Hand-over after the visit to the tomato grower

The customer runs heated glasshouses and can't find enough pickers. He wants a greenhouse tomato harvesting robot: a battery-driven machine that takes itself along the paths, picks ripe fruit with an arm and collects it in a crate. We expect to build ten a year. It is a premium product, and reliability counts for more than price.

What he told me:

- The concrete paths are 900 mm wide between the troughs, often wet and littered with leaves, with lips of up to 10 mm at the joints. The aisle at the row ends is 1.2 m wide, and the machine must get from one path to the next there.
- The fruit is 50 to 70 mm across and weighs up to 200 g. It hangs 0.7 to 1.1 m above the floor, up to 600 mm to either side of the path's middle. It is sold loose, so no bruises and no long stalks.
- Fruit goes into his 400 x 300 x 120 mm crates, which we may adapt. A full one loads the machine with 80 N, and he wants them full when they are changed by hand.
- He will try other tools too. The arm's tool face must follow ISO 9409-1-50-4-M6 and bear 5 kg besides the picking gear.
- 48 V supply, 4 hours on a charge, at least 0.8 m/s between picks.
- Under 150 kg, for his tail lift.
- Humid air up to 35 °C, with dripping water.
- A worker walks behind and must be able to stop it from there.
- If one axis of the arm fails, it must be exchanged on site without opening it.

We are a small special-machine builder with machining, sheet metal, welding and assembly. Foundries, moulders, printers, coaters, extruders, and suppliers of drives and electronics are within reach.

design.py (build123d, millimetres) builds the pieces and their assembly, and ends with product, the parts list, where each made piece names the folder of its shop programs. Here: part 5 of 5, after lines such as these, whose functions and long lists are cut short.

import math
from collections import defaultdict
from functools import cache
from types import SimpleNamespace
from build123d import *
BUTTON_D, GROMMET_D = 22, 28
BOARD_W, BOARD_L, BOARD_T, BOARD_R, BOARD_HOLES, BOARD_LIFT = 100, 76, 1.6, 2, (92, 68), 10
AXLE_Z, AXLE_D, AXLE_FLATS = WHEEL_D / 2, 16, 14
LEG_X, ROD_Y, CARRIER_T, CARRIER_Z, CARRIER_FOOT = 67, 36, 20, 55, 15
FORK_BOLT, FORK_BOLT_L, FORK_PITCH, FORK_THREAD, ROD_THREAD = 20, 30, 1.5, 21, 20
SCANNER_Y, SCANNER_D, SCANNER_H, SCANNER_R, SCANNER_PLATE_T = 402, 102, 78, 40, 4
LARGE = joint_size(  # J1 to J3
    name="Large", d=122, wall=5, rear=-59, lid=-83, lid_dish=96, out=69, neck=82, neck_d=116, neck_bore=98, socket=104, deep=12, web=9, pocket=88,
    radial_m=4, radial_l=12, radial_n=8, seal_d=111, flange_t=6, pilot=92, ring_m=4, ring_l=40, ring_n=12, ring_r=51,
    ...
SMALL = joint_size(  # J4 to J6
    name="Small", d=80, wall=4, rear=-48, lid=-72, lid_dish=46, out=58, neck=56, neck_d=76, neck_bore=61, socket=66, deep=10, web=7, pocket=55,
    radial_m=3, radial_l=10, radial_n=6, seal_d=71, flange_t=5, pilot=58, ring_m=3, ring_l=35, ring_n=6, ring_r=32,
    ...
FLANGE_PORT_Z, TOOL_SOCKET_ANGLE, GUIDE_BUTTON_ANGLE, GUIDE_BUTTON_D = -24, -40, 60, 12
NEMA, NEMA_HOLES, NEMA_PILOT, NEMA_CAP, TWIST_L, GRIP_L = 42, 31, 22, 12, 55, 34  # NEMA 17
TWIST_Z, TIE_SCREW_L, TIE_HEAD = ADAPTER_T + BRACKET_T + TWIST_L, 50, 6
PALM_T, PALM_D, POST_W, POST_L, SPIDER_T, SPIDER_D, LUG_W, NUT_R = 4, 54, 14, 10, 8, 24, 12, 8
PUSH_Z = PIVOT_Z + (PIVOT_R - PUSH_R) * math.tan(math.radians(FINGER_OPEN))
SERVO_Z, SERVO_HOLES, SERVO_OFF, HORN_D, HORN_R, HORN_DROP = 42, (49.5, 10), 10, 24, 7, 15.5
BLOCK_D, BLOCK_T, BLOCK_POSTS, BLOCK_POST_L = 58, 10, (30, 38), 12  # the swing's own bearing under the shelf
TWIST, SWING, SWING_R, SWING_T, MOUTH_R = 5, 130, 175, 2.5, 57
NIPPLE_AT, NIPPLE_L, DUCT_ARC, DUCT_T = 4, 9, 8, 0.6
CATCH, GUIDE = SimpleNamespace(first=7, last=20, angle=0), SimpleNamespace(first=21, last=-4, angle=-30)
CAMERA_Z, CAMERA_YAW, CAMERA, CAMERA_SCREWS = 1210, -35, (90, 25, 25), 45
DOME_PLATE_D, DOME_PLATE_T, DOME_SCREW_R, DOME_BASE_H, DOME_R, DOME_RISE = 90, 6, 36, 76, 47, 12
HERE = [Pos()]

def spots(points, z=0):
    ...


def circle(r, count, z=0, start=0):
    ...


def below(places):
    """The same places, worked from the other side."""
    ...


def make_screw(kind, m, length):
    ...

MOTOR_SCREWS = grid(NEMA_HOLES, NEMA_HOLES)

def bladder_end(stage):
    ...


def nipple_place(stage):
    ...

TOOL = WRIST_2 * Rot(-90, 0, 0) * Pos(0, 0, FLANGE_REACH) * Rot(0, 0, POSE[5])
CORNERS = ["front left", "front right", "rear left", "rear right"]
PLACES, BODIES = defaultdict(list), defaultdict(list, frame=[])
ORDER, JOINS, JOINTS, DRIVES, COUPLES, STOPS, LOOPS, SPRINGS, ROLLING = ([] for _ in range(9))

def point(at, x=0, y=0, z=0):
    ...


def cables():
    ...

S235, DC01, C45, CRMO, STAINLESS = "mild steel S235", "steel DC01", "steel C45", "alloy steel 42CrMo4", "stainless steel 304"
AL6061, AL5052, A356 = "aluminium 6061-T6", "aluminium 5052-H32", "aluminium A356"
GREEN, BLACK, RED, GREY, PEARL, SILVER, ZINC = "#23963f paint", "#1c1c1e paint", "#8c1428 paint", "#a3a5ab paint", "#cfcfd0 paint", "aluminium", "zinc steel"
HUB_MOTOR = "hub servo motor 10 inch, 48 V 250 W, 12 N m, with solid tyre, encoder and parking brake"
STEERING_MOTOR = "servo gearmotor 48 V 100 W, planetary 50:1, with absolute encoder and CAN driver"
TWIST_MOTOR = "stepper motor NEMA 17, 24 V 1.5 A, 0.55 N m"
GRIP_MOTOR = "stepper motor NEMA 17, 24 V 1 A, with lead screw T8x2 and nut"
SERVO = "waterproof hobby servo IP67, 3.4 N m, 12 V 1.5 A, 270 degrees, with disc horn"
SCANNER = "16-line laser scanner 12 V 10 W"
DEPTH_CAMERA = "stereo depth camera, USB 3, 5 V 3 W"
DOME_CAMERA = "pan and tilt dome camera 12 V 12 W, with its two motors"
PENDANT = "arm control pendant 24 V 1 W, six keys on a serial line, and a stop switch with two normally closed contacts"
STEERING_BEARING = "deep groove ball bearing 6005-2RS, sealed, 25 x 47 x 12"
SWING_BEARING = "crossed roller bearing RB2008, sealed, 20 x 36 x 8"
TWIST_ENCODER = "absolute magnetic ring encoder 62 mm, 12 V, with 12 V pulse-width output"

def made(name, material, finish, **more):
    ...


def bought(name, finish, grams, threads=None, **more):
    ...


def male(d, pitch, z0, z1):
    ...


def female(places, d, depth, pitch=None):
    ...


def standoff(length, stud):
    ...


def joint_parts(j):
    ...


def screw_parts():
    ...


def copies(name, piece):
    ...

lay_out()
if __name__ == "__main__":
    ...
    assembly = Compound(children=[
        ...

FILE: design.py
        *copies("Cap screw M2.5x16", make_screw("Cap", 2.5, 16)),  # Cap screw M2.5x16
        *copies("Cap screw M3x8", make_screw("Cap", 3, 8)),  # Cap screw M3x8
        *copies("Cap screw M3x16", make_screw("Cap", 3, 16)),  # Cap screw M3x16
        *copies("Cap screw M3x20", make_screw("Cap", 3, 20)),  # Cap screw M3x20
        *copies("Cap screw M3x35", make_screw("Cap", 3, 35)),  # Cap screw M3x35
        *copies("Cap screw M3x40", make_screw("Cap", 3, 40)),  # Cap screw M3x40
        *copies("Cap screw M3x45", make_screw("Cap", 3, 45)),  # Cap screw M3x45
        *copies("Cap screw M4x10", make_screw("Cap", 4, 10)),  # Cap screw M4x10
        *copies("Cap screw M4x12", make_screw("Cap", 4, 12)),  # Cap screw M4x12
        *copies("Cap screw M4x40", make_screw("Cap", 4, 40)),  # Cap screw M4x40
        *copies("Cap screw M4x45", make_screw("Cap", 4, 45)),  # Cap screw M4x45
        *copies("Cap screw M5x16", make_screw("Cap", 5, 16)),  # Cap screw M5x16
        *copies("Cap screw M5x20", make_screw("Cap", 5, 20)),  # Cap screw M5x20
        *copies("Cap screw M6x16", make_screw("Cap", 6, 16)),  # Cap screw M6x16
        *copies("Cap screw M6x20", make_screw("Cap", 6, 20)),  # Cap screw M6x20
        *copies("Cap screw M6x30", make_screw("Cap", 6, 30)),  # Cap screw M6x30
        *copies("Cap screw M8x60", make_screw("Cap", 8, 60)),  # Cap screw M8x60
        *copies("Set screw M3x8", make_screw("Set", 3, 8)),  # Set screw M3x8
        *copies("Set screw M6x8", make_screw("Set", 6, 8)),  # Set screw M6x8
        *copies("Sunk screw M3x6", make_screw("Sunk", 3, 6)),  # Sunk screw M3x6
        *copies("Sunk screw M3x8", make_screw("Sunk", 3, 8)),  # Sunk screw M3x8
        *copies("Sunk screw M3x10", make_screw("Sunk", 3, 10)),  # Sunk screw M3x10
        *copies("Sunk screw M3x12", make_screw("Sunk", 3, 12)),  # Sunk screw M3x12
        *copies("Sunk screw M3x16", make_screw("Sunk", 3, 16)),  # Sunk screw M3x16
        *copies("Sunk screw M3x30", make_screw("Sunk", 3, 30)),  # Sunk screw M3x30
        *copies("Sunk screw M4x10", make_screw("Sunk", 4, 10)),  # Sunk screw M4x10
        *copies("Sunk screw M4x12", make_screw("Sunk", 4, 12)),  # Sunk screw M4x12
        *copies("Sunk screw M4x55", make_screw("Sunk", 4, 55)),  # Sunk screw M4x55
        *copies("Sunk screw M6x16", make_screw("Sunk", 6, 16)),  # Sunk screw M6x16
        *copies("Sunk screw M8x25", make_screw("Sunk", 8, 25)),  # Sunk screw M8x25
    ])
    product = {
        "name": "Greenhouse tomato harvesting robot",
        "yearly": 10,
        "pieces": {
            "Floor": made("Floor", S235, BLACK),
            "End tube": made("End tube", S235, BLACK),
            "Cross tube": made("Cross tube", S235, BLACK),
            "Mid rail": made("Mid rail", S235, BLACK),
            "End rail": made("End rail", S235, BLACK),
            "Side post": made("Side post", S235, BLACK),
            "End post": made("End post", S235, BLACK),
            "Arm post": made("Arm post", S235, BLACK),
            "Arm bearer": made("Arm bearer", S235, BLACK),
            "Mast bearer": made("Mast bearer", S235, BLACK),
            "Top frame": made("Top frame", S235, BLACK),
            "Front skirt": made("Front skirt", DC01, GREEN),
            "Rear skirt": made("Rear skirt", DC01, GREEN),
            "Side panel": made("Side panel", DC01, GREEN),
            "Main deck": made("Main deck", DC01, GREEN),
            "Front deck": made("Front deck", DC01, GREEN),
            "Battery strap": made("Battery strap", DC01, ZINC),
            "Antenna bracket": made("Antenna bracket", DC01, GREEN),
            "Control board": made("Control board", "FR4", "green plastic"),
            "Steering housing": made("Steering housing", AL6061, SILVER),
            "Steering shaft": made("Steering shaft", C45, "blackened steel"),
            "Steering spacer": made("Steering spacer", C45, "blackened steel"),
            "Yoke": made("Yoke", AL6061, BLACK),
            "Fork tube": made("Fork tube", C45, "blackened steel"),
            "Fork rod": made("Fork rod", CRMO, "chrome"),
            "Spring": made("Spring", "spring steel", "#c8282a paint"),
            "Spring seat": made("Spring seat", C45, ZINC),
            "Axle carrier": made("Axle carrier", AL6061, "black paint"),
            "Arm plate": made("Arm plate", AL6061, SILVER),
            "Scanner plate": made("Scanner plate", AL5052, SILVER),
            "Riser": made("Riser", AL6061, SILVER),
            "Foot": made("Foot", AL6061, GREY),
            "Red housing": made("Large housing", A356, RED),
            "Grey housing": made("Large housing", A356, GREY),
            "Wrist housing": made("Wrist housing", A356, GREY),
            "Large hub": made("Large hub", AL6061, SILVER),
            "Large centre tube": made("Large centre tube", STAINLESS, "stainless steel"),
            "Large casing": made("Large casing", AL6061, "aluminium"),
            "Large motor shaft": made("Large motor shaft", C45, "steel"),
            "Large end plate": made("Large end plate", AL6061, "aluminium"),
            "Large brake cover": made("Large brake cover", AL6061, "aluminium"),
            "Large lid": made("Large lid", AL6061, PEARL),
            "Small hub": made("Small hub", AL6061, SILVER),
            "Small centre tube": made("Small centre tube", STAINLESS, "stainless steel"),
            "Small casing": made("Small casing", AL6061, "aluminium"),
            "Small motor shaft": made("Small motor shaft", C45, "steel"),
            "Small end plate": made("Small end plate", AL6061, "aluminium"),
            "Small brake cover": made("Small brake cover", AL6061, "aluminium"),
            "Small lid": made("Small lid", AL6061, PEARL),
            "Button lid": made("Button lid", AL6061, PEARL),
            "Large bell": made("Large bell", AL6061, GREY),
            "Small bell": made("Small bell", AL6061, GREY),
            "Upper arm tube": made("Upper arm tube", AL6061, GREY),
            "Forearm tube": made("Forearm tube", AL6061, GREY),
            "Elbow": made("Elbow", A356, GREY),
            "Tool flange": made("Tool flange", AL6061, GREY),
            "Tool adapter": made("Tool adapter", AL6061, SILVER),
            "Tool bracket": made("Tool bracket", AL5052, SILVER),
            "Gusset": made("Gusset", AL5052, SILVER),
            "Twist housing": made("Twist housing", AL6061, SILVER),
            "Twist hub": made("Twist hub", AL6061, SILVER),
            "Grip plate": made("Grip plate", AL6061, SILVER),
            "Palm": made("Palm", AL6061, SILVER),
            "Spider": made("Spider", AL6061, SILVER),
            "Finger holder": made("Finger holder", AL6061, SILVER),
            "Finger": made("Finger", "TPU", "#3cc4c4 plastic"),
            "Swing block": made("Swing block", AL6061, SILVER),
            "Swing hub": made("Swing hub", AL6061, SILVER),
            "Swing arm": made("Swing arm", AL5052, PEARL),
            "Mouth ring": made("Mouth ring", AL5052, PEARL),
            "Tray": made("Tray", DC01, BLACK),
            "Stand leg": made("Stand leg", S235, BLACK),
            "Stand foot": made("Stand foot", S235, BLACK),
            "Mast plate": made("Mast plate", S235, BLACK),
            "Mast foot": made("Mast foot", AL6061, SILVER),
            "Mast post": made("Mast post", AL6061, SILVER),
            "Post clamp": made("Post clamp", AL6061, SILVER),
            "Pole clamp": made("Pole clamp", AL6061, SILVER),
            "Rail": made("Rail", AL6061, SILVER),
            "Pole": made("Pole", AL6061, SILVER),
            "Camera clamp": made("Camera clamp", AL6061, SILVER),
            "Camera hood": made("Camera hood", "PA12", "black plastic"),
            "Dome plate": made("Dome plate", AL6061, SILVER),
            "Mast stop plate": made("Mast stop plate", DC01, BLACK),
            "Wheel driver": bought("two-channel hub motor servo driver 48 V 2 x 15 A, 30 A peak, CAN, with brake outputs and stop input, IP65", "black paint", 450),
            "Router": bought("5G and Wi-Fi router 12 V 10 W, eight SMA ports", "dark grey paint", 380),
            "Converter 12 V": bought("potted DC/DC converter 48 V to 12 V 15 A, common minus", "aluminium", 300),
            "Contactor": bought("sealed DC contactor 48 V 100 A with mirror contact, coil 12 V 3 W with suppressor", "black plastic", 300),
            "Precharge resistor": bought("aluminium-cased resistor 6.8 ohm 50 W", "aluminium", 40),
            "Precharge relay": bought("sealed DC relay 60 V 10 A with mirror contact, coil 12 V 1.2 W with suppressor", "black plastic", 70),
            "Precharge fuse": bought("splash-proof fuse holder with slow fuse 5 x 20, 125 V DC 2 A", "black plastic", 20),
            "Fuse block 12 V": bought("covered distribution block with screw terminals and mini fuses 32 V, 2 x 7.5 A and 2 x 2 A, and a minus bar", "black plastic", 70),
            "Safety relay": bought("two-channel safety relay 12 V 3 W, three instant and two delayed contacts, with feedback loop and reset input", "#d9b81c plastic", 300),
            "Fuse holder": bought("splash-proof fuse holder with MIDI fuse 58 V 70 A", "black plastic", 60),
            "Fuse block": bought("covered distribution block 100 A with mini fuses 58 V, 3 x 30 A, 7.5 A and 2 A switched, 2 x 7.5 A steady, and a minus bar", "red plastic", 130),
            "Converter 24 V": bought("potted DC/DC converter 48 V to 24 V 10 A", "#a8923c paint", 620),
            "Arm controller": bought("arm controller 48 V DC 30 A, CAN, with separate logic supply, two-channel stop input, and pendant socket with stop contacts looped out", "black paint", 1100),
            "Air pump": bought("diaphragm air pump 12 V 5 W, 0.6 bar", "#d8b020 plastic", 110),
            "Valve block": bought("fill, vent and changeover solenoid valves 12 V 2 W each on a manifold, with pressure sensor", "#d8b020 plastic", 120),
            "Stepper driver": bought("two-channel stepper driver 24 V 2 x 2 A, CAN, with current setting and stall detection", "black paint", 90),
            "Computer": bought("fanless industrial computer 12 V 60 W", "#8b8d8f paint", 1000),
            "Battery": bought("lithium pack 48 V 30 Ah in a splash-proof case IP65, with capped poles, protection board and thermistor, 60 A, 100 A peak", "#23407a plastic", 11500),
            "Fan": bought("splash-proof fan IP68, 120 x 38, 12 V 6 W", "black plastic", 290),
            "Fan guard": bought("fan guard 120", "black plastic", 40),
            "Louvre": bought("snap-in louvre ZL-803 with filter mat, 148.5 square", "#dedee6 plastic", 130, material="ABS"),
            "Stop button": bought("emergency stop switch 22 mm, two normally closed contacts", "red plastic", 40, male(BUTTON_D, 1, 0, -12)),
            "Mast stop button": bought("emergency stop switch 22 mm, sealed front and back IP65, two normally closed contacts", "red plastic", 60, male(BUTTON_D, 1, 0, -12)),
            "Power button": bought("lit push switch 22 mm 12 V, two contacts", "#9fe8c8 plastic", 25, male(BUTTON_D, 1, 0, -12)),
            "Isolator": bought("battery isolator switch 48 V 100 A, 22 mm", "red plastic", 120, male(BUTTON_D, 1, 5, -1)),
            "Panel nut": bought("panel nut M22x1", "black plastic", 3, female([Pos(0, 0, 4)], BUTTON_D, 4, 1)),
            "Floor grommet": bought("rubber grommet 28, for 4 mm plate", "black rubber", 4, material="rubber"),
            "Deck grommet": bought("rubber grommet 28, for 2 mm sheet", "black rubber", 3, material="rubber"),
            "Oblong grommet": bought("rubber grommet 28 x 40, for 2 mm sheet", "black rubber", 4, material="rubber"),
            "Antenna": bought("paddle antenna with SMA bulkhead", "black plastic", 25, male(6, 0.7, 0, -9)),
            "Antenna nut": bought("SMA nut", "brass", 0.5, female([Pos(0, 0, 2)], 6, 2, 0.7)),
            "Board standoff": standoff(BOARD_LIFT, 4),
            "Pendant": bought(PENDANT, "#2a2a2c plastic", 230),
            "Pendant key": bought(PENDANT, "#b9b9bb plastic", 10),
            "Pendant stop collar": bought(PENDANT, "#d9b81c plastic", 8),
            "Pendant stop knob": bought(PENDANT, "#c23a2e plastic", 12),
            "Scanner foot": bought(SCANNER, "aluminium", 350, female(below(circle(SCANNER_R, 4, 0, 45)), 4, 9)),
            "Scanner window": bought(SCANNER, "#0d4466 plastic", 500),
            "Scanner top": bought(SCANNER, "aluminium", 200),
            "Lock nut": bought("bearing lock nut KMK 5, with locking insert", "blackened steel", 30, female([Pos(0, 0, 9)], 25, 9, 1.5)),
            "Steering motor": bought(STEERING_MOTOR, "black paint", 1150),
            "Steering motor shaft": bought(STEERING_MOTOR, "steel", 100),
            "Fork bush": bought("wrapped PTFE-lined bush 14 x 16 x 10", "bronze", 3.5),
            "Rebound buffer": bought("rubber washer 18 x 14.5 x 3", "black rubber", 0.3, material="rubber NBR"),
            "Bump buffer": bought("self-adhesive rubber buffer 16 x 3", "black rubber", 0.7, material="rubber NBR"),
            "Fork bolt": bought("hexagon bolt ISO 8676 M20x1.5x30", "blackened steel", 140, male(FORK_BOLT, FORK_PITCH, 0, -FORK_BOLT_L)),
            "Stiff nut M3": {"bought": "ISO10511 M3"},
            "Stiff nut M4": {"bought": "ISO10511 M4"},
            "Stiff nut M10": {"bought": "ISO7040 M10"},
            "Clinch nut": {"bought": "CLINCH M4"},
            "Rivet nut": bought("knurled flush rivet nut M4, for a 6 mm hole", "zinc steel", 1.2, female(HERE, 4, 10)),
            "Battery pad": bought("self-adhesive foam pad 20 x 36 x 3", "black rubber", 0.3, material="foam"),
            "Deck strip": bought("self-adhesive closed-cell EPDM foam strip 8 x 4, 535 long", "black rubber", 2.5, material="foam"),
            "Skirt strip": bought("self-adhesive closed-cell EPDM foam strip 8 x 4, 195 long", "black rubber", 1, material="foam"),
            "Charging socket": bought("keyed charging socket 22 mm with cap, 58 V 10 A", "black plastic", 30, male(BUTTON_D, 1, 0, -12)),
            "Service socket": bought("network socket 22 mm with cap", "black plastic", 20, male(BUTTON_D, 1, 0, -12)),
            "Hub motor axle": bought(HUB_MOTOR, "steel", 2100, male(AXLE_D, 1.5, LEG_X + 8, LEG_X + 28)),
            "Hub motor shell": bought(HUB_MOTOR, "aluminium", 1500),
            "Tyre": bought(HUB_MOTOR, "#6d6862 rubber", 950),
            "Axle nut": bought("all-metal lock nut ISO 10513 M16x1.5", "blackened steel", 36, female([Pos(0, 0, 16.4)], AXLE_D, 16.4, 1.5)),
            "Bearing 6005 outer": bought(STEERING_BEARING, "steel", 52),
            "Bearing 6005 inner": bought(STEERING_BEARING, "steel", 28),
            "Bearing 6805 outer": {"bought": "BEARING 6805"},
            "Bearing 6805 inner": {"bought": "BEARING 6805"},
            "Bearing 6804 outer": {"bought": "BEARING 6804"},
            "Bearing 6804 inner": {"bought": "BEARING 6804"},
            "Bearing 6803 outer": {"bought": "BEARING 6803"},
            "Bearing 6803 inner": {"bought": "BEARING 6803"},
            "Bearing 6800 outer": {"bought": "BEARING 6800"},
            "Bearing 6800 inner": {"bought": "BEARING 6800"},
            "Bearing RB2008 outer": bought(SWING_BEARING, "steel", 26),
            "Bearing RB2008 inner": bought(SWING_BEARING, "steel", 14),
            "Encoder read head": bought("magnetic encoder read head 5 V, with two pegs", "green plastic", 1),
            "Harness socket": bought("keyed flange socket, touch-proof, 2 x 35 A and two signal contacts", "#d9b81c plastic", 4, material="PA6"),
            "Harness plug": bought("keyed and latching angle plug, touch-proof, 2 x 35 A and two signal contacts", "#d9b81c plastic", 5, material="PA6"),
            "Pause button": bought("pause switch 16 mm with light ring 24 V", "#2c3140 plastic", 12, male(16, 1, 0, -8)),
            "Button nut": bought("panel nut M16x1", "steel", 3, female([Pos(0, 0, 3)], 16, 3, 1)),
            "Arm socket": bought("round socket M16 with keyed plug, 48 V 2 x 35 A and CAN", "black plastic", 35, male(16, 1.5, 0, -10)),
            "Tool socket": bought("M8 tool socket with keyed plug, 24 V 2 A", "steel", 6, male(8, 1.25, 0, -7)),
            "Guide button": bought("flush push switch 12 mm 24 V", "steel", 5, male(GUIDE_BUTTON_D, 0.75, 0, -9)),
            "Upper arm strap": bought("hook-and-loop cable strap 16 x 330", "white fabric", 4, material="fabric"),
            "Forearm strap": bought("hook-and-loop cable strap 16 x 260", "white fabric", 3, material="fabric"),
            "Arm panel": bought("self-adhesive blank aluminium name plate 80 x 66 x 0.5", "#85878d paint", 7),
            "Foot pin": {"bought": "ISO2338 6x20"},
            "Flange pin": {"bought": "ISO2338 6x14"},
            "Pivot pin": {"bought": "ISO2338 3x14"},
            "Push pin": {"bought": "ISO2338 3x12"},
            "Twist motor": bought(TWIST_MOTOR, "black paint", 330, female(MOTOR_SCREWS, 3, NEMA_CAP)),
            "Twist motor shaft": bought(TWIST_MOTOR, "steel", 80),
            "Tie screw": bought("countersunk socket screw DIN 7991 M3x50", "blackened steel", 2.8, male(3, 0.5, -30, -TIE_SCREW_L - 0.3)),
            "Twist encoder": bought(TWIST_ENCODER, "green plastic", 8),
            "Twist magnet ring": bought("magnet ring 61 x 51 for an absolute encoder", "blackened steel", 12),
            "Snap ring": bought("snap ring SW 20 for shafts, stainless", "stainless steel", 1, material="stainless spring steel 301", flexible=True),
            "Grip motor": bought(GRIP_MOTOR, "black paint", 180, female(MOTOR_SCREWS, 3, NEMA_CAP)),
            "Lead screw": bought(GRIP_MOTOR, "steel", 55, female([Pos(0, 0, PUSH_Z + SPIDER_T / 2)], 3, 8)),
            "Lead nut": bought(GRIP_MOTOR, "brass", 12, female(circle(NUT_R, 3, 0, 30), 3, 3.5)),
            "Stop washer": bought("washer ISO 7093 M3", "steel", 0.4),
            "Servo": bought(SERVO, "#b8282c paint", 55),
            "Servo horn": bought(SERVO, "aluminium", 8, female(circle(HORN_R, 4, HORN_DROP, 45), 3, 3)),
            "Block standoff": standoff(BLOCK_POST_L, 4),
            "Hose": bought("corrugated spiral hose, bore 86, lined with three air bladders of 40 mm lay-flat film tube, in two stages", "#e9e7e0 plastic", 700, material="TPU", flexible=True),
            "Hose tie": bought("cable tie 2.5 x 100", "black plastic", 0.2, material="PA6", flexible=True),
            "Crate": bought("Euro crate 400 x 300 x 120, with hose port", "#5b7f9f plastic", 850, material="PP"),
            "Tomato": bought("tomato", "#c8641e plastic", 75, prop=True),
            "Depth camera": bought(DEPTH_CAMERA, "aluminium", 62, female(below(spots([(s * CAMERA_SCREWS / 2, 0) for s in (-1, 1)])), 3, 4)),
            "Depth camera glass": bought(DEPTH_CAMERA, "black plastic", 10),
            "Dome base": bought(DOME_CAMERA, "#e4e2d8 plastic", 450, female(below(circle(DOME_SCREW_R, 3, 0, 90)), 4, 9)),
            "Dome": bought(DOME_CAMERA, "#1b1b1e plastic", 150),
            "Dome ball": bought(DOME_CAMERA, "#14161c plastic", 130),
            "Tube plug": bought("ribbed plug for round tube 25 x 2", "#c9cbce plastic", 3, material="PE"),
            "Dome connector": bought("waterproof inline network coupling M20", "white plastic", 22, material="PA6"),
            **joint_parts(LARGE), **joint_parts(SMALL), **screw_parts()},
        "bodies": dict(BODIES), "joins": JOINS, "joints": JOINTS, "drives": DRIVES, "couples": COUPLES, "stops": STOPS, "loops": LOOPS, "springs": SPRINGS,
        "slings": [["Hose-1", "frame", "swing"]],
        "rolls": {"along": [0, 1, 0], "wheels": ROLLING},
        "tools": [{"on": "Tool flange-1", "at": point(TOOL), "payload_kg": 5}],
        "carries": [{"on": ["Crate-1"], "newtons": 80}],

        # 48 V steady, 60 A (100 A peak): battery, 70 A fuse, isolator, fuse block. It feeds the 12 V converter and the arm controller's logic (7.5 A each).
        #   The charging socket goes to the pack's own protected charge port. There is no mains on board, so nothing needs an earth.
        # 48 V switched, by two contactors in series. Across the second lie a slow 2 A fuse, the precharge relay and the resistor, in series (8 A at first).
        #   The control board reads the voltage behind that fuse and, by a 2 A way, on the bus. It closes the relay, closes the second contactor at 85% and opens the relay again;
        #   if the bus isn't up in a second it gives up, and the fuse backs that up.
        #   Two wheel drivers (30 A fuse each; 2 x 15 A, 30 A peak) feed the hub motors, their brakes and encoders by one cable each, and loop power and CAN to the steering motors.
        #   The arm controller (30 A fuse, and it keeps the sum to 30 A) feeds the six joint drives by the grey cable and the harness: single cores of 4 mm2, 2.5 mm2 in the wrist,
        #   and a CAN pair. Every hub and bell carries a keyed socket, and every neck, the foot, the elbow and the flange its plug, so a joint comes out without being opened.
        #   Under the lid each pair ends in a keyed plug of its own. A drive (24 A or 6 A peak) has its motor on three leads of 2.5 or 0.75 mm2,
        #   its two encoders, and a 24 V step-down for its brake; that of J6 also feeds pause button, guide button and tool socket.
        # 24 V switched, 10 A from its converter (7.5 A fuse) to the stepper driver, and on to both hand steppers by the first tool cable.
        # 12 V, 15 A from its converter on 2.5 mm2 to its own fuse block: computer and control board (7.5 A each on 1 mm2; 5 A on the board), router and dome camera (2 A each on 0.5 mm2).
        #   The computer feeds scanner and depth camera.
        #   The control board feeds the safety relay, switches fans, pump and valves, and links the computer to the wheel drivers; the second tool cable takes it to servo and twist encoder.
        # Pendant: one cable of eight cores to the arm controller, which gives it 24 V from its logic supply, reads its keys, and loops its two stop contacts out to the safety relay.
        # Stop circuit: each of the safety relay's two channels runs through the pendant's stop and all three stop buttons. Its instant contacts cut the servo's supply and open the stop inputs
        #   of wheel drivers and arm controller, which brake on their ramps; a second later its delayed contacts drop both contactors and the precharge relay, and all brakes close.
        #   The lit button resets it, but only if the mirror contacts say that all three have opened.
        # Air: pump, fill and vent valves, and a changeover valve that opens one stage's tube and shuts the other. A flat bladder rounds to 25 without stretching, so the bore goes from 82 to 35.
        #   The guide is filled by volume until its bore stands 3 over the fruit that the camera has measured; it stays slack (under 2 mbar) and pads the way without holding.
        #   The catch, 130 to 445 from the port, is filled to 100 mbar at most: 5 to 10 N over its length take the 1.3 J of a 200 g fruit. Vented, it lets the fruit roll out from under 285 above the port.
        "cables": cables(),
        "order": ORDER,
        "show": [
            {"move": {"roll": 300}, "seconds": 0.7},
            {"move": {"base": -26, "shoulder": -35, "elbow": -17, "wrist 1": -14, "wrist 2": 18, "wrist 3": -22, "dome pan": -60, "dome tilt": 20}, "seconds": 1.1},
            {"move": {"grip": 9.2}, "seconds": 0.7},
            {"move": {"twist": 120}, "seconds": 0.5},
            {"move": {"base": -12, "shoulder": -38, "elbow": -15, "wrist 1": -30, "wrist 2": -54, "wrist 3": -39, "hose swing": SWING}, "seconds": 0.9},
            {"move": {"base": -19, "shoulder": -19, "elbow": -65, "wrist 1": -87, "wrist 2": 2, "wrist 3": -30}, "seconds": 1.1},
            # The hand lets go with the fruit plumb over the mouth, and the catch stops it.
            {"move": {"base": -45, "shoulder": -49, "elbow": -108, "wrist 1": -18, "wrist 2": -38, "wrist 3": 60}, "seconds": 1},
            {"move": {"grip": 0}, "seconds": 0.7},
            # The wrist then lifts the mouth 665 above the port and 815 from it, which draws the belly out of the hose: it slopes 12 to 40 degrees in the lower half of the catch, which is now vented, and more above.
            # The fruit rolls across the crate's floor; the port lies low, so the crate is changed when one layer is in.
            {"move": {"base": -60, "wrist 2": -24}, "seconds": 0.6},
            {"move": {f"{name} steering": 25 if "front" in name else -25 for name in CORNERS}, "seconds": 0.5}],
        "spec": {"grams": 115000, "volts": 48, "run_hours": 4,
                 "flows": [{"of": "air", "bar": 0.1, "in": point(nipple_place(stage), z=NIPPLE_L - 2), "out": bladder_end(stage), "bore": DUCT_T} for stage in (CATCH, GUIDE)]},
    }
